Subject: small double-acting air cylinder for our key testers

We build test fixtures that press the keys of handsets and eject small parts. We need a miniature double-acting pneumatic cylinder, 10,000 a year. We want to pay about 9 euros each. Worn ones are exchanged whole; we don't repair them.

The stroke is 5 mm, at most 0.5 mm more. It must move 3 N, or 0.3 kg, along the rod in both directions at 0.5 MPa. The bare rod runs at up to 500 mm/s. With the load on, our exhaust throttles hold it to 50 mm/s. Air is 0.2 to 0.7 MPa, filtered to 40 micrometres and not oiled, and proof pressure is 1.2 MPa. It works indoors at -20 to +70 °C, is wiped down damp, and should last 5 million strokes.

It hangs by an M4 threaded nose in a 4.2 mm hole, in panels 1 to 2.5 mm thick. Our fitters tighten the nut to 0.5 N m. The rod ends in an M2 male thread for our tips, and with the rod in, its end stands 13 mm ahead of the panel's rear face. Cylinders sit in rows at 12 mm pitch. Behind the panel there is 50 mm for the body and its hose connections, and 15 mm of height. The panel rides on a moving head, so keep each cylinder under 15 g.

Both hoses are polyurethane, 4 mm outside and 2.5 mm inside. The front one must be able to leave straight back or square to either side. Fitters push hoses on with up to 40 N, and at the rear connection a hand can slip sideways with 15 N.

Your workshop has lathes, mills, grinders, presses, sheet metal and welding, and you buy in castings, forgings, mouldings, extrusions, plating and standard parts, so the means are up to you.

The designer's answer:

**How much bore for 3 N each way**

The return stroke decides the bore, because the rod takes away part of the piston. An M2 end suggests a 2 mm rod, ground to 1.96 mm, with an area of 3.0 mm². A 3.5 mm bore leaves 6.6 mm² in front, so it pulls 3.3 N at 0.5 MPa. The load takes 3 N of that, and I estimate seal friction at about 0.4 N, so it stalls. A 4 mm bore gives 12.6 mm² behind and 9.5 mm² in front, which is 6.3 N of push and 4.8 N of pull. A 5 mm bore would pull 8.3 N, which nobody needs, and it would strike its stops harder. I take 4 mm.

The stops matter more than the pressure. The load at 50 mm/s carries ½ × 0.3 × 0.05² = 0.4 mJ. The bare rod with its piston and nuts, about 1.5 g at 500 mm/s, carries 0.2 mJ. Metal stops can take that. The loaded rod at 500 mm/s would bring 38 mJ, so the customer's throttles are a condition of use. I estimate the throttled blow at 80 N, still to be tested.

**Getting air in within 15 mm of height**

From front to back I have a threaded nose, a block with the front port, the tube, and a hose barb on the axis. The block is 8 mm square, which suits the 12 mm pitch and leaves 7 mm above it for the front connection. The usual M5 swivel elbow is taller than that. A fixed barb would be low, but it can't be aimed. So I use a banjo, clamped by a hollow M3 screw between two bought bonded seals. It tops out at 12.8 mm from the underside of the block. It swings 120° to each side of the tube before its collar meets the block.

Air enters the banjo's eye, passes a 0.6 mm cross hole into the screw, and flows along the gap between the rod and a 2.4 mm passage. At 500 mm/s the front chamber moves 9.5 × 500 = 4,800 mm³/s. Through the cross hole's 0.28 mm² that is 17 m/s, so the hole doesn't hold the rod back.

At 0.25 N m the screw pulls about 250 / (0.2 × 3) = 420 N. Its thread core, less the 0.8 mm hole, is 4.0 mm², so it sees 105 MPa plus some twist. Half-hard brass yields at about 310 MPa.

**Rod guide and rod seal**

The rod seal needs a 5 mm pocket, and it can't go in from the back through a spigot that fits a 4 mm bore. So the front cover opens forward and a separate retainer shuts the seal in. The retainer is also the nose, the mounting shoulder and the rod bearing. Its reamed 2.0 mm bore is 7.8 mm long, of which the rod's full diameter uses at least 7.1 mm, and a 2.3 mm relief behind it holds grease. It screws in with M6 x 0.5 and is centred by a 6.06 mm pilot in a 6.1 mm seat.

The nose is 6 mm long. In the thickest panel the 3 mm nut ends at 5.5 mm, just inside the full thread. The nut at 0.5 N m pulls 500 / (0.2 × 4) = 625 N through a relief of 3.1 mm round the 2 mm bore. That is 4.4 mm² and 142 MPa, plus some twist.

**A piston that lets its cups on**

Two nitrile cups, back to back, rub less at low pressure than one tightly squeezed ring, since they press harder only as the air does. On a one-piece piston with 3.5 mm end flanges, the cup's 2.0 mm inner lip would have to stretch by 75%. I build the piston up instead. A stainless spool has a land between two open 2.2 mm hubs, so the lips stretch only 10%. A stamped washer goes on each end, and the rod's 1.36 mm stem is riveted over the stack. Anaerobic retainer seals the spool on the stem.

At the outer stop the moving load hangs on the rivet. The stem sees 80 / 1.45 = 55 MPa. Only the spool's 1 mm land, 3.94 mm across, guides in the tube, so the piston can't cock and fight the rod bearing.

**Closing the tube**

I could turn the tube and rear barb from one bronze bar. That saves a joint, but puts all the drilling into the dearer metal, and a spoiled barb would scrap a honed bore. So the tube is thick-walled phosphor bronze stock, 5 mm outside, bored 15.3 mm deep to a 3.7 mm end wall. A brass rear cover screws into that wall. The bore depth adds up from 4.25 mm of spigot, 5.8 mm of piston and 5.25 mm of travel. The piston stops on the spigot's end going out and on the tube's own floor coming back, so the rear cover's thread takes no blow.

At the front, a thread would eat into a 0.5 mm wall and wouldn't hold the tube square. Since nobody repairs the unit, I press the tube 0.01 mm tight onto the spigot, butt it on the block and roll a 0.3 mm lip into a groove. This also saves two threads. An O-ring 3 x 0.6 seals it, squeezed by a quarter. I estimate the press fit's hoop stress at 180 MPa, and 360 MPa at the tightest, to be proved on hard-drawn tube.

A hand slipping at the rear barb puts 15 N at 26 mm behind the block. The brass neck there is 3.6 by 2.4 mm, with a section modulus of 3.7 mm³, so it bends at 106 MPa. The section under the O-ring groove is thinner, 3.1 by 2.4 mm. If it took the whole moment, it would see 15 × 23.5 / 1.87 = 188 MPa.

**Materials and processes at 10,000 a year and 9 euros**

The quantity suits bar work, rubber moulds and a small strip tool. It is thin for forging dies, and every forging would still need all its bores cut. Free-cutting brass, nickel plated against damp wiping, machines much faster than stainless, so front cover, retainer, rear cover, banjo and screw are brass. Aluminium would save grams that the limit doesn't ask for, and its fine threads would be weaker. The front cover comes from square bar and the retainer from hexagon bar, so the spanner flats need no milling. The rod is 304, ground and then stepped. Nuts, O-ring and bonded seals are bought. There is no cable or sensor, and the hoses push onto two identical barbs with a 3.4 mm ridge.

**Order of assembly**

The rear cover goes into the tube with sealant, and the cups go onto the spool. The front cover takes its O-ring, the rod seal with lips toward the piston, and the retainer with thread locker. The rod enters from the front, stem first, so no thread passes the seal. Washer, spool and washer follow, and the stem is riveted with the rod held next to the piston, on a length that never reaches its seal. Then the tube is pressed on, the travel checked and the lip rolled. The banjo set and the nuts come last. To re-aim a hose, ease the screw, turn the banjo and tighten again.

**Check against the request**

- Stroke: met at 5.25 mm. Spigot, piston stack and bore depth share ±0.25 mm.
- Rod end when in: met, 13 mm. The rear rod nut then clears the nose by 0.4 mm.
- 3 N both ways at 0.5 MPa: met on force, with 1.8 N over on the pull; friction to be tested. Not shown for the start off either stop, where the seated washer covers part of the piston: if it seats airtight on the spigot, 3.1 mm² is left, which pulls 1.6 N. Both washers need a groove across the outer face to let air in; the model has none yet.
- 500 mm/s bare, 50 mm/s loaded, and starting at 0.2 MPa (1.9 N of pull): to be tested.
- Proof pressure: met on strength behind the spigot, with a hoop stress of 1.2 × 4 / (2 × 0.5) = 5 MPa in the tube, and in the lip, with 1.2 × 12.6 / 3.7 = 4 MPa. On the spigot the press fit's 360 MPa governs, so strength there waits for the proof on hard-drawn tube; leakage to be tested.
- Behind the panel: met, 42 mm. Height: met, 12.8 mm. Pitch: met with the front hose led straight back; the block is 8 mm wide.
- Mass: met, under 13 g.
- M4 nose, panel range, nut torque, M2 end and hose size: met. Even if the whole 0.5 N m twisted the nose's relief, it would see √(142² + 3 × 103²) = 228 MPa, under the brass's 310.
- Front hose direction: met where the side is free, 120° each way. Missed inside a row at 12 mm pitch: turned square, the banjo reaches 13.5 mm and meets its neighbour, so there the hose must lead back. Before release the customer must agree to that, or the pitch and the front connection must be worked out again. The model still has the banjo that meets its neighbour.
- Hose fitting: met at both barbs, to be tested at the spigot and the nose. With the 40 N push added, the neck sees 113 MPa, the section under the O-ring groove at most 201 MPa and the rear cover's stub 93 MPa, all below the brass's yield of 310. At the panel the slipping hand makes 15 × 41 = 615 N mm. The nut's 625 N keeps the 7 mm shoulder shut on its 4.2 mm hole up to 625 × (3.5² + 2.1²) / (4 × 3.5) = 740 N mm, which is a thin margin. A quarter more friction in the nut leaves 500 N and 595 N mm, too little, so before release the nut's pull must be measured or the shoulder widened. At the front the push adds at most 40 × 1.5 / 1.3 = 46 MPa to the banjo screw's 105.
- Temperature, damp wiping, unoiled air filtered to 40 micrometres and 5 million strokes: to be tested. Nitrile, nickel and grease for life are chosen for them.
- Price: not costed, so the 9 euros aren't shown; quotes for 10,000 a year must come first. Bar stock, brass and the rolled lip serve it.

Weak spots still open: there is no cushion, so an unthrottled load can wreck the piston. The rod takes no side load. Once the air is off, only seal friction holds the rod, so a hanging load sinks. The customer must say how the first stroke after venting is slowed, whether the tips push sideways and whether a sinking load can do harm. The wall under the O-ring groove is only 0.35 mm, to be proved by bending a sample.

design.py (build123d, millimetres) builds the pieces and their assembly, and ends with product, the parts list, where each made piece names the folder of its shop programs. Its other words: bodies: what moves as one, the first standing still; joins: how the copies of a body hold; joints: a tree, each at 0 in the pose drawn; holds_by: the pair that keeps a setting, or hand, or load; stops: copies that meet at the end of a range; order: each copy with the way it comes from, and how far; show: about six seconds of the product at work; stands: false if it is held, hung or bolted down; mounted: what a wall, door or bench holds; set: formed after fitting; yearly: how many are made in a year; spec: the ratings, loads, sizes and flows of such a product; drives: what moves each axis; tools: tool points with their payload.

FILE: design.py
"""Double-acting pen cylinder, 4 mm bore, 5 mm stroke, with its rod out.

The cylinder's axis is x, with x = 0 at the mounting shoulder. Round pieces are
built along their own x; an outline is a list of (x, radius).
"""
import math

from build123d import *


# Ratings
BORE = 4
ROD_D = 2
STROKE = 5
OVERTRAVEL = 0.25  # outward; puts the travel in the middle of its 5 to 5.5
RATED_MPA = 0.5
MOST_MPA = 0.7
PROOF_MPA = 1.2
RUNNING_PLAY = 0.04  # on the diameter, off the shaft
EDGE = 0.1  # broken edges
SEAT_CHAMFER = 0.15  # at a bore's mouth, clears the corner radius of what seats there
DRILL_POINT = 118

# Hose barb for polyurethane tube 4 x 2.5, the same at both ports; lengths count from its root
BARB_L = 7.5
BARB_ROOT_D, BARB_ROOT_L = 3, 1.3
BARB_WAIST_D, BARB_WAIST_AT = 2.4, 1.8
BARB_RIDGE_D, BARB_RIDGE_AT, BARB_RIDGE_L = 3.4, 5, 0.4
BARB_TIP_D, BARB_TIP_AT = 2.1, 6.5
BARB_RIDGE_R, BARB_TIP_R = 0.15, 0.25
BARB_HOLE_D = 1.2

# Seal retainer
NOSE_D, NOSE_PITCH, NOSE_L = 4, 0.7, 6  # M4 mounting thread, for a hole of 4.2 in a panel 1 to 2.5 thick; 0.5 N m
NOSE_CHAMFER = 0.45
NOSE_COLLAR_L = 0.35
NOSE_RELIEF_D, NOSE_RELIEF_L = 3.1, 1.1
HEX_AF, HEX_L, HEX_CORNER_D = 7, 3, 7.7
HEX_CHAMFER = 0.35
PILOT_D, PILOT_L = 6.1, 0.6  # centres it in the front cover's mouth
GLAND_D, GLAND_PITCH, GLAND_THREAD_END = 6, 0.5, 4.4  # M6 x 0.5, about six turns, stronger than its relief
GLAND_RELIEF_D, GLAND_RELIEF_L = 5.3, 0.75  # before and behind the thread
GLAND_THREAD_AT = PILOT_L + GLAND_RELIEF_L
GLAND_L = 5.7  # its end backs the rod seal
GUIDE_L = 8  # reamed rod bearing
GUIDE_RELIEF_D = 2.3  # holds grease

# Front cover
BLOCK_W, BLOCK_L, BLOCK_CORNER_D = 8, 12, 10
BLOCK_CHAMFER = 0.2
PILOT_SEAT_DEPTH = 0.9
GLAND_TAP_DEPTH = GLAND_THREAD_END + 1.5 * GLAND_PITCH
GLAND_CORE_DEPTH = GLAND_TAP_DEPTH + 1.5 * GLAND_PITCH
POCKET_D, POCKET_DEPTH, POCKET_LEAD = 5, 7.5, 0.35  # for the rod seal
PASSAGE_D = 2.4  # air passes between this and the rod
PORT_AT = 9.5
PORT_D, PORT_PITCH, PORT_TAP_DEPTH, PORT_DRILL_DEPTH = 3, 0.5, 3.25, 4  # M3
SPIGOT_L = 4.25  # its end stops the piston
SPIGOT_PRESS = 0.01  # on the diameter, +-0.01: holds the tube square, and within its elastic range
SPIGOT_LEAD = 0.3
SPIGOT_MOUTH_D = 2.8  # countersunk, so that air gets at the seated piston
CRIMP_D, CRIMP_L, CRIMP_FLANK, CRIMP_ROOT_R = 3.6, 0.6, 0.3, 0.15  # groove for the tube's lip
GASKET_ID, GASKET_CORD = 3, 0.6  # O-ring 3 x 0.6
GASKET_GROOVE_D, GASKET_GROOVE_AT, GASKET_GROOVE_W = 3.1, 2.5, 0.9  # squeezes it by a quarter, the thinnest cord by an eighth

# Piston: a spool between two washers on the rod's stem. The cups slide onto its open hubs before the stem is riveted.
STEM_HOLE_D = 1.4  # in spool and washers
HUB_D, HUB_L, HUB_EDGE = 2.2, 1.6, 0.05
LAND_L, LAND_PLAY = 1, 0.06  # the only land that touches the bore, so the piston can't cock in it
SPOOL_L = 2 * HUB_L + LAND_L
PISTON_WASHER_D, PISTON_WASHER_T = 3.5, 0.8  # they keep the cups on and meet the stops
PISTON_L = SPOOL_L + 2 * PISTON_WASHER_T

# Tube
TUBE_D, TUBE_L = 5, 14 + STROKE
NECK_D, NECK_L, NECK_CONE_L = 4.2, 0.5, 0.6  # a lip, turned thin, which the roller folds in without thinning it
MOUTH_LEAD, MOUTH_LEAD_L = 0.15, 0.25  # for the cups and the O-ring; clears the groove's root
BORE_L = SPIGOT_L + PISTON_L + STROKE + OVERTRAVEL  # its floor stops the piston
RUN_OUT_D, RUN_OUT_L = 3.8, 0.5  # below the reach of reamer and hone

# Rear cover
FLANGE_L = 0.5
STUB_D, STUB_PITCH, STUB_L = 3, 0.35, 3.1  # M3 x 0.35, six turns in the tube's end wall; ends short of the piston's rivet
STUB_RELIEF_D, STUB_RELIEF_L = 2.5, 1

# Piston rod
ROD_OUT = 13  # shoulder to tip, retracted
ROD_PITCH, ROD_THREAD_L, ROD_CHAMFER = 0.4, 6, 0.25  # M2, full thread between two chamfers; cut on the ground diameter, drawn at 2
ROD_THREAD_END = ROD_THREAD_L + 2 * ROD_CHAMFER
ROD_RELIEF_D, ROD_RELIEF_END, ROD_CONE_END = ROD_D - 2 * ROD_CHAMFER, 7.1, 7.8
ROD_L = STROKE + ROD_OUT + HEX_L + BLOCK_L + SPIGOT_L + OVERTRAVEL  # tip to piston
SHOULDER_EDGE = 0.05  # broken, since it passes through the rod seal
RIVET_D, RIVET_H = 2, 0.4  # the stem's end, orbit-riveted over the rear washer

# Cup seals, drawn as moulded, so that their lips stand into what they press on.
# Their heels stay clear of what slides, under pressure too; at 0.5 MPa the sliding lips press with about 4.3 N in all.
PISTON_SEAL_W, ROD_SEAL_W = 1.4, 1.6
LIP_L, LIP_PRELOAD, LIP_TIP, LIP_BEVEL = 0.6, 0.1, 0.2, 0.1
INNER_HEEL_PLAY, OUTER_HEEL_PLAY, CUP_ROOT_W = 0.05, 0.15, 0.2

# Banjo, its screw and washers
BANJO_D, BANJO_BACK, BANJO_FRONT = 5, 3, 6  # ends, from the screw's axis
BANJO_CHAMFER = 0.15
BANJO_EYE_H = 2  # between its two sealing faces, which the screw clamps
BANJO_COLLAR_AT = 5
BANJO_EYE_D, BANJO_EYE_LEAD = 3.1, 0.1
BANJO_SEAT_D = 5  # takes the upper washer, and centres the banjo on the screw's head
WASHER_D, WASHER_T = 4.8, 0.5  # a bonded seal: the steel ring takes the screw's load
WASHER_ID, INSERT_T = 4, 0.6  # its rubber insert, drawn as moulded, is squeezed by a sixth
INSERT_ID = 2.7  # grips the screw's thread, so that both washers and the banjo are captive
HEAD_D, HEAD_H = 4.8, 1.8
SLOT_W, SLOT_DEPTH = 0.6, 0.8
SCREW_L = 5.5  # ends 0.5 short of the rod; tightened to 0.25 N m
SCREW_SHANK_D, SCREW_SHANK_L = 2.6, WASHER_T + BANJO_EYE_H  # leaves a ring space for the air in the eye
SCREW_CHAMFER = 0.35
SCREW_HOLE_D, SCREW_HOLE_DEPTH, SCREW_CROSS_D = 0.8, 4.4, 0.6  # the cross hole goes through one wall only
SCREW_CROSS_AT = WASHER_T + BANJO_EYE_H / 2  # level with the barb

# Nuts, within the limits of ISO 4032; the two on the rod are jammed against each other
MOUNT_NUT_AF, MOUNT_NUT_H = 7, 3
ROD_NUT_AF, ROD_NUT_H = 4, 1.5
ROD_NUTS_AT = 3.6  # from the rod's tip

# Places in the assembly
AXIS_Z = BLOCK_W / 2
TIP_X = -ROD_OUT - STROKE
PISTON_X = TIP_X + ROD_L
LAND_X = PISTON_X + PISTON_WASHER_T + HUB_L
PORT_X = HEX_L + PORT_AT
TUBE_X = HEX_L + BLOCK_L
REAR_X = TUBE_X + TUBE_L
BANJO_Z = BLOCK_W + WASHER_T + BANJO_EYE_H / 2
SEAT_Z = BANJO_Z + BANJO_EYE_H / 2
BANJO_ANGLE = 62  # from the tube
BANJO_SWING = 120  # to each side, until its collar meets the block
SLOT_ANGLE = -3
MOUNT_NUT_ANGLE = 21
ROD_NUT_ANGLES = (55, 25)


def point_length(d):
    """Length of a twist drill's point."""
    return d / 2 / math.tan(math.radians(DRILL_POINT / 2))


def barb_outline(root):
    """From the barb's root to its tip."""
    steps = [
        (0, BARB_ROOT_D), (BARB_ROOT_L, BARB_ROOT_D),
        (BARB_WAIST_AT, BARB_WAIST_D), (BARB_RIDGE_AT, BARB_WAIST_D),
        (BARB_RIDGE_AT, BARB_RIDGE_D), (BARB_RIDGE_AT + BARB_RIDGE_L, BARB_RIDGE_D),
        (BARB_TIP_AT, BARB_TIP_D), (BARB_L, BARB_TIP_D),
    ]
    return [(root + x, d / 2) for x, d in steps]


def section(outline):
    """The half section between an outline and the axis."""
    with BuildSketch(mode=Mode.PRIVATE) as half:
        with BuildLine():
            Polyline((outline[0][0], 0), *outline, *([(outline[-1][0], 0)] if outline[-1][1] else []), close=True)
        make_face()
    return half.sketch


def rim(builder, x, d):
    """The circular edge of diameter d at x."""
    circles = builder.edges().filter_by(GeomType.CIRCLE)
    return circles.filter_by(lambda edge: math.isclose(edge.radius, d / 2) and math.isclose(edge.arc_center.X, x, abs_tol=1e-6))


def make_front_cover():
    """Origin in the front face. The spigot carries the tube."""
    corner, spigot, end = BLOCK_CORNER_D / 2, (BORE + SPIGOT_PRESS) / 2, BLOCK_L + SPIGOT_L
    core = (GLAND_D - GLAND_PITCH) / 2
    with BuildPart() as cover:
        revolve(section([
            (0, corner - BLOCK_CHAMFER), (BLOCK_CHAMFER, corner),
            (BLOCK_L - BLOCK_CHAMFER, corner), (BLOCK_L, corner - BLOCK_CHAMFER),
            (BLOCK_L, CRIMP_D / 2), (BLOCK_L + CRIMP_L, CRIMP_D / 2), (BLOCK_L + CRIMP_L + CRIMP_FLANK, spigot),
            (end - SPIGOT_LEAD, spigot), (end, spigot - SPIGOT_LEAD / 2),
        ]), Axis.X)
        fillet(rim(cover, BLOCK_L, CRIMP_D), CRIMP_ROOT_R)
        # Four flats
        with BuildSketch(Plane.YZ):
            Rectangle(BLOCK_W, BLOCK_W)
        extrude(amount=end, mode=Mode.INTERSECT)
        # O-ring groove
        with BuildSketch():
            with Locations((BLOCK_L + GASKET_GROOVE_AT, GASKET_GROOVE_D / 2)):
                Rectangle(GASKET_GROOVE_W, BORE, align=Align.MIN)
        revolve(axis=Axis.X, mode=Mode.SUBTRACT)
        # Pilot seat, retainer thread, seal pocket and air passage
        revolve(section([
            (0, PILOT_D / 2 + SEAT_CHAMFER), (SEAT_CHAMFER, PILOT_D / 2), (PILOT_SEAT_DEPTH, PILOT_D / 2),
            (PILOT_SEAT_DEPTH, GLAND_D / 2), (GLAND_TAP_DEPTH, GLAND_D / 2),
            (GLAND_TAP_DEPTH, core), (GLAND_CORE_DEPTH, core),
            (GLAND_CORE_DEPTH + POCKET_LEAD, POCKET_D / 2), (POCKET_DEPTH, POCKET_D / 2),
            (POCKET_DEPTH, PASSAGE_D / 2),
            (end - (SPIGOT_MOUTH_D - PASSAGE_D) / 2, PASSAGE_D / 2), (end, SPIGOT_MOUTH_D / 2),
        ]), Axis.X, mode=Mode.SUBTRACT)
        # Port
        with Locations((PORT_AT, 0, BLOCK_W / 2)):
            CounterSinkHole(PORT_D / 2, PORT_D / 2 + EDGE, PORT_TAP_DEPTH, 90)
            Hole((PORT_D - PORT_PITCH) / 2, PORT_DRILL_DEPTH)
    return cover.part


def make_seal_retainer():
    """Origin in the mounting shoulder. It guides the rod and shuts the rod seal in."""
    nose, corner, gland = NOSE_D / 2, HEX_CORNER_D / 2, GLAND_D / 2
    pilot, relief, end = (PILOT_D - RUNNING_PLAY) / 2, GLAND_RELIEF_D / 2, HEX_L + GLAND_L
    relief_at = -NOSE_COLLAR_L - NOSE_RELIEF_L
    thread_at, thread_end = HEX_L + GLAND_THREAD_AT, HEX_L + GLAND_THREAD_END
    with BuildPart() as retainer:
        revolve(section([
            (-NOSE_L, nose - NOSE_CHAMFER), (NOSE_CHAMFER - NOSE_L, nose),
            (relief_at, nose), (relief_at, NOSE_RELIEF_D / 2),
            (-NOSE_COLLAR_L, NOSE_RELIEF_D / 2), (-NOSE_COLLAR_L, nose), (0, nose),
            (0, corner - HEX_CHAMFER), (HEX_CHAMFER, corner), (HEX_L - EDGE, corner), (HEX_L, corner - EDGE),
            (HEX_L, pilot), (HEX_L + PILOT_L, pilot), (HEX_L + PILOT_L, relief), (thread_at, relief),
            (thread_at, gland), (thread_end - (gland - relief), gland), (thread_end, relief),
            (end - EDGE, relief), (end, relief - EDGE),
        ]), Axis.X)
        # Spanner flats
        with BuildSketch(Plane.YZ.offset(-NOSE_L)):
            RegularPolygon(HEX_AF / 2, 6, major_radius=False)
        extrude(amount=NOSE_L + end, mode=Mode.INTERSECT)
        # Rod bearing and the relief behind it
        guide_end = GUIDE_L - NOSE_L
        revolve(section([
            (-NOSE_L, ROD_D / 2 + EDGE), (EDGE - NOSE_L, ROD_D / 2),
            (guide_end - point_length(GUIDE_RELIEF_D - ROD_D), ROD_D / 2), (guide_end, GUIDE_RELIEF_D / 2),
            (end - EDGE, GUIDE_RELIEF_D / 2), (end, GUIDE_RELIEF_D / 2 + EDGE),
        ]), Axis.X, mode=Mode.SUBTRACT)
    return retainer.part


def make_tube():
    """Origin in its mouth, which butts on the block and is drawn with its lip rolled into the front cover's groove."""
    outside, inside = TUBE_D / 2, BORE / 2
    with BuildPart() as tube:
        revolve(section([
            (0, NECK_D / 2), (NECK_L, NECK_D / 2), (NECK_L + NECK_CONE_L, outside),
            (TUBE_L - EDGE, outside), (TUBE_L, outside - EDGE),
        ]), Axis.X)
        # Lip, bore, floor and the thread for the rear cover
        revolve(section([
            (0, CRIMP_D / 2 + MOUTH_LEAD), (MOUTH_LEAD_L, CRIMP_D / 2), (CRIMP_L, CRIMP_D / 2), (CRIMP_L + CRIMP_FLANK, inside),
            *bore_end_outline(),
        ]), Axis.X, mode=Mode.SUBTRACT)
    return tube.part


def bore_end_outline():
    """From the end of the honed bore to the tube's rear face."""
    return [
        (BORE_L - RUN_OUT_L, BORE / 2), (BORE_L - RUN_OUT_L, RUN_OUT_D / 2), (BORE_L, RUN_OUT_D / 2),
        (BORE_L, STUB_D / 2), (TUBE_L - EDGE, STUB_D / 2), (TUBE_L, STUB_D / 2 + EDGE),
    ]


def make_rear_cover():
    """Origin in the flange's face that seats on the tube."""
    stub, relief, flange = STUB_D / 2, STUB_RELIEF_D / 2, TUBE_D / 2
    with BuildPart() as cover:
        revolve(section([
            (-STUB_L, relief), (stub - relief - STUB_L, stub), (-STUB_RELIEF_L, stub), (-STUB_RELIEF_L, relief), (0, relief),
            (0, flange - EDGE), (EDGE, flange), (FLANGE_L - EDGE, flange), (FLANGE_L, flange - EDGE),
            *barb_outline(FLANGE_L),
        ]), Axis.X)
        fillet(rim(cover, FLANGE_L + BARB_RIDGE_AT, BARB_RIDGE_D), BARB_RIDGE_R)
        fillet(rim(cover, FLANGE_L + BARB_L, BARB_TIP_D), BARB_TIP_R)
        with Locations(Plane((-STUB_L, 0, 0), z_dir=(-1, 0, 0))):
            Hole(BARB_HOLE_D / 2)
    return cover.part


def rod_outline():
    """From the rod's tip to the root of its stem."""
    thread, relief = ROD_D / 2, ROD_RELIEF_D / 2
    rod, stem = (ROD_D - RUNNING_PLAY) / 2, (STEM_HOLE_D - RUNNING_PLAY) / 2
    return [
        (0, relief), (ROD_CHAMFER, thread), (ROD_THREAD_END - ROD_CHAMFER, thread),
        (ROD_THREAD_END, relief), (ROD_RELIEF_END, relief), (ROD_CONE_END, rod),
        (ROD_L - SHOULDER_EDGE, rod), (ROD_L, rod - SHOULDER_EDGE), (ROD_L, stem),
    ]


def make_piston_rod():
    """Origin in the tip. The stem is drawn as riveted."""
    stem, head, stem_end = (STEM_HOLE_D - RUNNING_PLAY) / 2, RIVET_D / 2, ROD_L + PISTON_L
    with BuildPart() as piston_rod:
        revolve(section([
            *rod_outline(), (stem_end, stem), (stem_end, head),
            (stem_end + RIVET_H - EDGE, head), (stem_end + RIVET_H, head - EDGE),
        ]), Axis.X)
    return piston_rod.part


def spool_outline():
    """From the middle of the land to the end of a hub."""
    land, hub, side, end = (BORE - LAND_PLAY) / 2, HUB_D / 2, LAND_L / 2, SPOOL_L / 2
    return [(0, land), (side - EDGE, land), (side, land - EDGE), (side, hub), (end - HUB_EDGE, hub), (end, hub - HUB_EDGE)]


def make_piston():
    """Origin in its middle; both ends are alike."""
    with BuildPart() as piston:
        revolve(section(spool_outline()), Axis.X)
        with Locations(Plane.YZ.offset(SPOOL_L / 2)):
            CounterSinkHole(STEM_HOLE_D / 2, STEM_HOLE_D / 2 + HUB_EDGE, counter_sink_angle=90)
        mirror(about=Plane.YZ)
    return piston.part


def make_piston_washer():
    with BuildPart() as washer:
        with BuildSketch():
            Circle(PISTON_WASHER_D / 2)
            Circle(STEM_HOLE_D / 2, mode=Mode.SUBTRACT)
        extrude(amount=PISTON_WASHER_T)
    return washer.part


def cup_seal(shaft_d, bore_d, width):
    """Origin in the heel; the lips open toward +x."""
    inner, outer = shaft_d / 2 - LIP_PRELOAD, bore_d / 2 + LIP_PRELOAD
    heel_inner, heel_outer, heel_l = shaft_d / 2 + INNER_HEEL_PLAY, bore_d / 2 - OUTER_HEEL_PLAY, width - LIP_L
    middle = (heel_inner + heel_outer) / 2
    with BuildPart() as seal:
        with BuildSketch():
            with BuildLine():
                Polyline(
                    (0, heel_inner), (0, heel_outer), (heel_l, heel_outer),
                    (width - 2 * LIP_BEVEL, outer), (width, outer - LIP_BEVEL), (width, outer - LIP_BEVEL - LIP_TIP),
                    (heel_l, middle + CUP_ROOT_W / 2), (heel_l, middle - CUP_ROOT_W / 2),
                    (width, inner + LIP_BEVEL + LIP_TIP), (width, inner + LIP_BEVEL), (width - 2 * LIP_BEVEL, inner),
                    (heel_l, heel_inner),
                    close=True,
                )
            make_face()
        revolve(axis=Axis.X)
    return seal.part


def make_piston_seal():
    return cup_seal(HUB_D, BORE, PISTON_SEAL_W)


def make_rod_seal():
    return cup_seal(ROD_D - RUNNING_PLAY, POCKET_D, ROD_SEAL_W)


def make_banjo():
    """Origin in the middle of its eye."""
    body = BANJO_D / 2
    with BuildPart() as banjo:
        revolve(section([
            (-BANJO_BACK, body - BANJO_CHAMFER), (BANJO_CHAMFER - BANJO_BACK, body),
            (BANJO_FRONT - BANJO_CHAMFER, body), (BANJO_FRONT, body - BANJO_CHAMFER),
            *barb_outline(BANJO_FRONT),
        ]), Axis.X)
        fillet(rim(banjo, BANJO_FRONT + BARB_RIDGE_AT, BARB_RIDGE_D), BARB_RIDGE_R)
        fillet(rim(banjo, BANJO_FRONT + BARB_L, BARB_TIP_D), BARB_TIP_R)
        # Flat underneath, up to the collar
        with BuildSketch(Plane.XY.offset(-BANJO_EYE_H / 2)):
            with Locations((BANJO_COLLAR_AT, 0)):
                Rectangle(BANJO_COLLAR_AT + BANJO_BACK, BANJO_D, align=(Align.MAX, Align.CENTER))
        extrude(amount=-body, mode=Mode.SUBTRACT)
        # Eye, and the seat for the screw's head
        with Locations((0, 0, body)):
            CounterBoreHole(BANJO_EYE_D / 2, BANJO_SEAT_D / 2, body - BANJO_EYE_H / 2)
        chamfer(rim(banjo, 0, BANJO_EYE_D), BANJO_EYE_LEAD)
        # Air way
        with Locations(Plane.YZ.offset(BANJO_FRONT + BARB_L)):
            Hole(BARB_HOLE_D / 2, BANJO_FRONT + BARB_L)
    return banjo.part


def make_banjo_screw():
    """Origin under the head; the shank points to +x."""
    head, thread, shank = HEAD_D / 2, PORT_D / 2, SCREW_SHANK_D / 2
    with BuildPart() as screw:
        revolve(section([
            (-HEAD_H, head - EDGE), (EDGE - HEAD_H, head), (0, head), (0, shank),
            (SCREW_SHANK_L, shank), (SCREW_SHANK_L, thread),
            (SCREW_L - SCREW_CHAMFER, thread), (SCREW_L, thread - SCREW_CHAMFER),
        ]), Axis.X)
        # Axial hole and cross hole
        hole_end = SCREW_L - SCREW_HOLE_DEPTH
        revolve(section([
            (SCREW_L, SCREW_HOLE_D / 2), (hole_end, SCREW_HOLE_D / 2), (hole_end - point_length(SCREW_HOLE_D), 0),
        ]), Axis.X, mode=Mode.SUBTRACT)
        with BuildSketch():
            with Locations((SCREW_CROSS_AT, 0)):
                Circle(SCREW_CROSS_D / 2)
        extrude(amount=shank, mode=Mode.SUBTRACT)
        # Driver slot
        with BuildSketch(Plane.YZ.offset(-HEAD_H)):
            Rectangle(2 * HEAD_D, SLOT_W)
        extrude(amount=SLOT_DEPTH, mode=Mode.SUBTRACT)
    return screw.part


def make_sealing_washer():
    with BuildPart() as washer:
        with BuildSketch():
            Circle(WASHER_D / 2)
            Circle(WASHER_ID / 2, mode=Mode.SUBTRACT)
        extrude(amount=WASHER_T)
    return washer.part


def make_washer_insert():
    """Origin in the underside of the steel ring that it is bonded to."""
    with BuildPart() as insert:
        with BuildSketch(Plane.XY.offset(WASHER_T / 2)):
            Circle(WASHER_ID / 2)
            Circle(INSERT_ID / 2, mode=Mode.SUBTRACT)
        extrude(amount=INSERT_T / 2, both=True)
    return insert.part


def make_tube_gasket():
    with BuildPart() as ring:
        Torus((GASKET_ID + GASKET_CORD) / 2, GASKET_CORD / 2)
    return ring.part


def hexagon_nut(thread_d, across_flats, height):
    flat, corner = across_flats / 2, across_flats / math.sqrt(3)
    bevel = (corner - flat) * math.tan(math.radians(30))
    with BuildPart() as nut:
        with BuildSketch():
            hexagon = RegularPolygon(flat, 6, major_radius=False)
            fillet(hexagon.vertices(), across_flats / 8)
        extrude(amount=height)
        with BuildSketch(Plane.XZ):
            with BuildLine():
                Polyline((corner, 0), (flat, 0), (corner + (corner - flat), 2 * bevel), close=True)
            make_face()
            mirror(about=Plane.XZ.offset(-height / 2))
        revolve(axis=Axis.Z, mode=Mode.SUBTRACT)
        Hole(thread_d / 2)
    return nut.part


def make_mounting_nut():
    return hexagon_nut(NOSE_D, MOUNT_NUT_AF, MOUNT_NUT_H)


def make_rod_nut():
    return hexagon_nut(ROD_D, ROD_NUT_AF, ROD_NUT_H)


def on_axis(x):
    return Location((x, 0, AXIS_Z))


def ring_on_axis(x, angle=0):
    """For a standard part, whose own axis is z."""
    return on_axis(x) * Rot(angle, 0, 0) * Rot(0, 90, 0)


if __name__ == "__main__":
    piston_seal, piston_washer, rod_nut = make_piston_seal(), make_piston_washer(), make_rod_nut()
    washer, insert = make_sealing_washer(), make_washer_insert()
    assembly = Compound(children=[
        on_axis(HEX_L) * make_front_cover(),  # Front cover-1
        on_axis(0) * make_seal_retainer(),  # Seal retainer-1
        on_axis(TUBE_X) * make_tube(),  # Tube-1
        on_axis(REAR_X) * make_rear_cover(),  # Rear cover-1
        on_axis(TIP_X) * make_piston_rod(),  # Piston rod-1
        on_axis(PISTON_X + PISTON_L / 2) * make_piston(),  # Piston-1
        *[ring_on_axis(PISTON_X + k * (PISTON_WASHER_T + SPOOL_L)) * piston_washer for k in range(2)],  # Piston washer
        on_axis(LAND_X) * Rot(0, 0, 180) * piston_seal,  # Piston seal-1
        on_axis(LAND_X + LAND_L) * piston_seal,  # Piston seal-2
        on_axis(HEX_L + GLAND_L) * make_rod_seal(),  # Rod seal-1
        ring_on_axis(TUBE_X + GASKET_GROOVE_AT + GASKET_GROOVE_W / 2) * make_tube_gasket(),  # Tube gasket-1
        Location((PORT_X, 0, BANJO_Z), (0, 0, BANJO_ANGLE)) * make_banjo(),  # Banjo-1
        Location((PORT_X, 0, SEAT_Z + WASHER_T), (0, 0, SLOT_ANGLE + 90)) * Rot(0, 90, 0) * make_banjo_screw(),  # Banjo screw-1
        *[Location((PORT_X, 0, z)) * washer for z in (BLOCK_W, SEAT_Z)],  # Sealing washer
        *[Location((PORT_X, 0, z)) * insert for z in (BLOCK_W, SEAT_Z)],  # Washer insert
        ring_on_axis(-NOSE_COLLAR_L - MOUNT_NUT_H, MOUNT_NUT_ANGLE) * make_mounting_nut(),  # Mounting nut-1
        *[ring_on_axis(TIP_X + ROD_NUTS_AT + k * ROD_NUT_H, angle) * rod_nut for k, angle in enumerate(ROD_NUT_ANGLES)],  # Rod nut
    ])


def thread(male, d, pitch, start, end):
    return {"male": male, "d": d, "pitch": pitch, "from": start, "to": end}


PISTON_AREA = math.pi / 4 * BORE**2  # 6.3 N of push at 0.5 MPa; less the rod's area, 4.8 N of pull
BARB_WAY = [math.cos(math.radians(BANJO_ANGLE)), math.sin(math.radians(BANJO_ANGLE)), 0]
BANJO_MOUTH = [at + (BANJO_FRONT + BARB_TIP_AT) * way for at, way in zip((PORT_X, 0, BANJO_Z), BARB_WAY)]
REAR_MOUTH = [REAR_X + FLANGE_L + BARB_TIP_AT, 0, AXIS_Z]
BONDED_SEAL = f"self-centring bonded seal M3, stainless steel and NBR, {WASHER_D} x {WASHER_T}"
FORWARD, REARWARD, UP, DOWN = [-1, 0, 0], [1, 0, 0], [0, 0, 1], [0, 0, -1]

# Supply: air at 0.2 to 0.7 MPa from the machine's 5/2 valve, through two hoses 4 x 2.5; nothing is electric.
# Out: rear barb, rear cover, back of the piston. In: banjo, hollow screw, gap round the rod, front of the piston.
product = {
    "name": "Double-acting pen cylinder, 4 mm bore, 5 mm stroke",
    "yearly": 10000,
    "pieces": {
        "Front cover": {"folder": "front_cover", "material": "brass C360", "finish": "nickel", "threads": [
            thread(False, GLAND_D, GLAND_PITCH, [PILOT_SEAT_DEPTH, 0, 0], [GLAND_TAP_DEPTH, 0, 0]),
            thread(False, PORT_D, PORT_PITCH, [PORT_AT, 0, BLOCK_W / 2], [PORT_AT, 0, BLOCK_W / 2 - PORT_TAP_DEPTH])]},
        "Seal retainer": {"folder": "seal_retainer", "material": "brass C360", "finish": "nickel", "threads": [
            thread(True, NOSE_D, NOSE_PITCH, [-NOSE_L, 0, 0], [-NOSE_COLLAR_L - NOSE_RELIEF_L, 0, 0]),
            thread(True, GLAND_D, GLAND_PITCH, [HEX_L + GLAND_THREAD_AT, 0, 0], [HEX_L + GLAND_THREAD_END, 0, 0])]},
        "Tube": {"folder": "tube", "material": "phosphor bronze", "finish": "nickel", "set": True, "threads": [
            thread(False, STUB_D, STUB_PITCH, [TUBE_L, 0, 0], [BORE_L, 0, 0])]},
        "Rear cover": {"folder": "rear_cover", "material": "brass C360", "finish": "nickel", "threads": [
            thread(True, STUB_D, STUB_PITCH, [-STUB_L, 0, 0], [-STUB_RELIEF_L, 0, 0])]},
        "Piston rod": {"folder": "piston_rod", "material": "stainless steel 304", "finish": "polished stainless steel", "set": True, "threads": [
            thread(True, ROD_D, ROD_PITCH, [0, 0, 0], [ROD_THREAD_END, 0, 0])]},
        "Piston": {"folder": "piston", "material": "stainless steel 303", "finish": "stainless steel"},
        "Piston washer": {"folder": "piston_washer", "material": "stainless steel 304", "finish": "stainless steel"},
        "Piston seal": {"folder": "piston_seal", "material": "rubber NBR", "finish": "black rubber"},
        "Rod seal": {"folder": "rod_seal", "material": "rubber NBR", "finish": "black rubber"},
        "Banjo": {"folder": "banjo", "material": "brass C360", "finish": "nickel"},
        "Banjo screw": {"folder": "banjo_screw", "material": "brass C360", "finish": "nickel", "threads": [
            thread(True, PORT_D, PORT_PITCH, [SCREW_SHANK_L, 0, 0], [SCREW_L, 0, 0])]},
        "Tube gasket": {"bought": f"ORING {GASKET_ID}x{GASKET_CORD}", "material": "rubber NBR"},
        "Sealing washer": {"bought": BONDED_SEAL, "material": "stainless steel 304", "finish": "stainless steel", "grams": 0.022},
        "Washer insert": {"bought": BONDED_SEAL, "material": "rubber NBR", "finish": "black rubber", "grams": 0.005},
        "Mounting nut": {"bought": "ISO4032 M4", "finish": "nickel"},
        "Rod nut": {"bought": "ISO4032 M2", "finish": "nickel"},
    },
    "bodies": {
        "barrel": ["Front cover-1"],
        "piston cups": ["Piston seal-1", "Piston seal-2"],
        "rod": ["Piston rod-1", "Piston-1", "Piston washer-1", "Piston washer-2", "Rod nut-1", "Rod nut-2"],
        "banjo": ["Banjo-1"],
    },
    "joins": [
        ["Tube-1", "Front cover-1", "crimp"],
        ["Rear cover-1", "Tube-1", "glue"],  # screwed home from a collet on the barb's root; anaerobic sealant fills and locks the thread
        ["Piston-1", "Piston rod-1", "glue"],  # anaerobic retainer shuts the way along the stem
        ["Piston rod-1", "Piston washer-2", "stake"],
        ["Seal retainer-1", "Front cover-1", "glue"],  # screwed home; thread locker keeps it there
    ],
    "joints": [
        {"name": "stroke", "type": "slide", "on": "barrel", "moves": "piston cups", "at": [0, 0, AXIS_Z], "axis": FORWARD,
         "range": [-STROKE, OVERTRAVEL]},
        {"name": "rod spin", "type": "hinge", "on": "piston cups", "moves": "rod", "at": [0, 0, AXIS_Z], "axis": FORWARD},
        {"name": "swivel", "type": "hinge", "on": "barrel", "moves": "banjo", "at": [PORT_X, 0, BANJO_Z], "axis": UP,
         "range": [-BANJO_SWING - BANJO_ANGLE, BANJO_SWING - BANJO_ANGLE], "holds_by": ["Sealing washer-2", "Banjo-1"]},
    ],
    "stops": [
        {"joint": "stroke", "at": OVERTRAVEL, "between": ["Piston washer-1", "Front cover-1"]},
        {"joint": "stroke", "at": -STROKE, "between": ["Piston washer-2", "Tube-1"]},
        *[{"joint": "swivel", "at": way * BANJO_SWING - BANJO_ANGLE, "between": ["Banjo-1", "Front cover-1"]} for way in (-1, 1)],
    ],
    # The moving part is the piston with both cups; these are the pushes, and the pulls are three quarters of them
    "drives": [{"joint": "stroke", "by": ["Tube-1", "Piston seal-2"], "speed": 500, "brake": False,
                "rated": round(RATED_MPA * PISTON_AREA, 1), "peak": round(MOST_MPA * PISTON_AREA, 1)}],
    # The load lies along the rod. There is no cushion: 500 mm/s is for the bare rod, and with this load the exhaust is throttled to 50.
    "tools": [{"on": "Piston rod-1", "at": [TIP_X, 0, AXIS_Z], "payload_kg": 0.3}],
    "order": [
        {"group": "piston", "steps": [
            {"put": ["Piston-1"]},
            {"put": ["Piston seal-1"], "from": FORWARD, "travel": 5},
            {"put": ["Piston seal-2"], "from": REARWARD, "travel": 5},
        ]},
        {"group": "closed tube", "steps": [
            {"put": ["Tube-1"]},
            {"put": ["Rear cover-1"], "from": REARWARD, "travel": 10},
        ]},
        {"group": "port", "steps": [
            {"put": ["Banjo screw-1"]},
            {"put": ["Sealing washer-2", "Washer insert-2"], "from": DOWN, "travel": 10},
            {"put": ["Banjo-1"], "from": DOWN, "travel": 10},
            {"put": ["Sealing washer-1", "Washer insert-1"], "from": DOWN, "travel": 10},  # keeps the banjo on the screw
        ]},
        {"put": ["Front cover-1"]},
        {"put": ["Tube gasket-1"], "from": REARWARD, "travel": 10},
        {"put": ["Rod seal-1"], "from": FORWARD, "travel": 10},
        {"put": ["Seal retainer-1"], "from": FORWARD, "travel": 10},
        {"put": ["Piston rod-1"], "from": FORWARD, "travel": 35},  # stem first, the way the lip points; no thread passes the seal
        {"put": ["Piston washer-1"], "from": REARWARD, "travel": 10},
        {"put": ["@piston"], "from": REARWARD, "travel": 10},
        # Then the rod is pushed back and riveted, in split jaws on the length next to the piston, which never reaches its seal.
        {"put": ["Piston washer-2"], "from": REARWARD, "travel": 10},
        {"put": ["@closed tube"], "from": REARWARD, "travel": 20},  # pressed home against the block; then its lip is rolled in
        {"put": ["@port"], "from": UP, "travel": 10},
        {"put": ["Mounting nut-1"], "from": FORWARD, "travel": 22},
        {"put": ["Rod nut-2"], "from": FORWARD, "travel": 10},
        {"put": ["Rod nut-1"], "from": FORWARD, "travel": 10},
    ],
    "show": [
        {"move": {"swivel": -90 - BANJO_ANGLE}, "seconds": 1.2},
        {"move": {"swivel": 0, "rod spin": 360}, "seconds": 1.2},
        *[{"move": {"stroke": end}, "seconds": 0.6} for end in 3 * (-STROKE, OVERTRAVEL)],
    ],
    "stands": False,
    "mounted": ["Seal retainer-1"],  # in use the mounting nut clamps a panel against its shoulder
    "spec": {
        "grams": 12,
        "size": [REAR_X + FLANGE_L + BARB_L - TIP_X, None, 13],
        "mates": [["Seal retainer-1", "M4"], ["Piston rod-1", "M2"]],
        "work": [{"drive": "stroke", "by": "fluid", "out": "stroke", "travel": STROKE, "newtons": 3, "rated": round(RATED_MPA * PISTON_AREA, 1)}],
        "loads": [{"in": "Tube-1", "bar": 10 * PROOF_MPA},
                  {"on": "Piston rod-1", "newtons": round(MOST_MPA * PISTON_AREA, 1), "way": REARWARD, "at": [TIP_X, 0, AXIS_Z]},
                  # A hose is pushed on each barb, and the hand slips sideways.
                  {"on": "Rear cover-1", "newtons": 40, "way": FORWARD, "at": REAR_MOUTH},
                  {"on": "Rear cover-1", "newtons": 15, "way": UP, "at": REAR_MOUTH},
                  {"on": "Banjo-1", "newtons": 40, "way": [-v for v in BARB_WAY], "at": BANJO_MOUTH}],
        "flows": [
            {"of": "air", "bar": 10 * MOST_MPA, "in": REAR_MOUTH,
             "out": [TUBE_X + BORE_L - STROKE / 2, 0, AXIS_Z], "bore": 1},
            {"of": "air", "bar": 10 * MOST_MPA, "open": {"stroke": -STROKE},
             "in": BANJO_MOUTH,
             "out": [TUBE_X + SPIGOT_L + STROKE / 2, 0, AXIS_Z + (ROD_D + BORE) / 4]},
        ],
    },
}
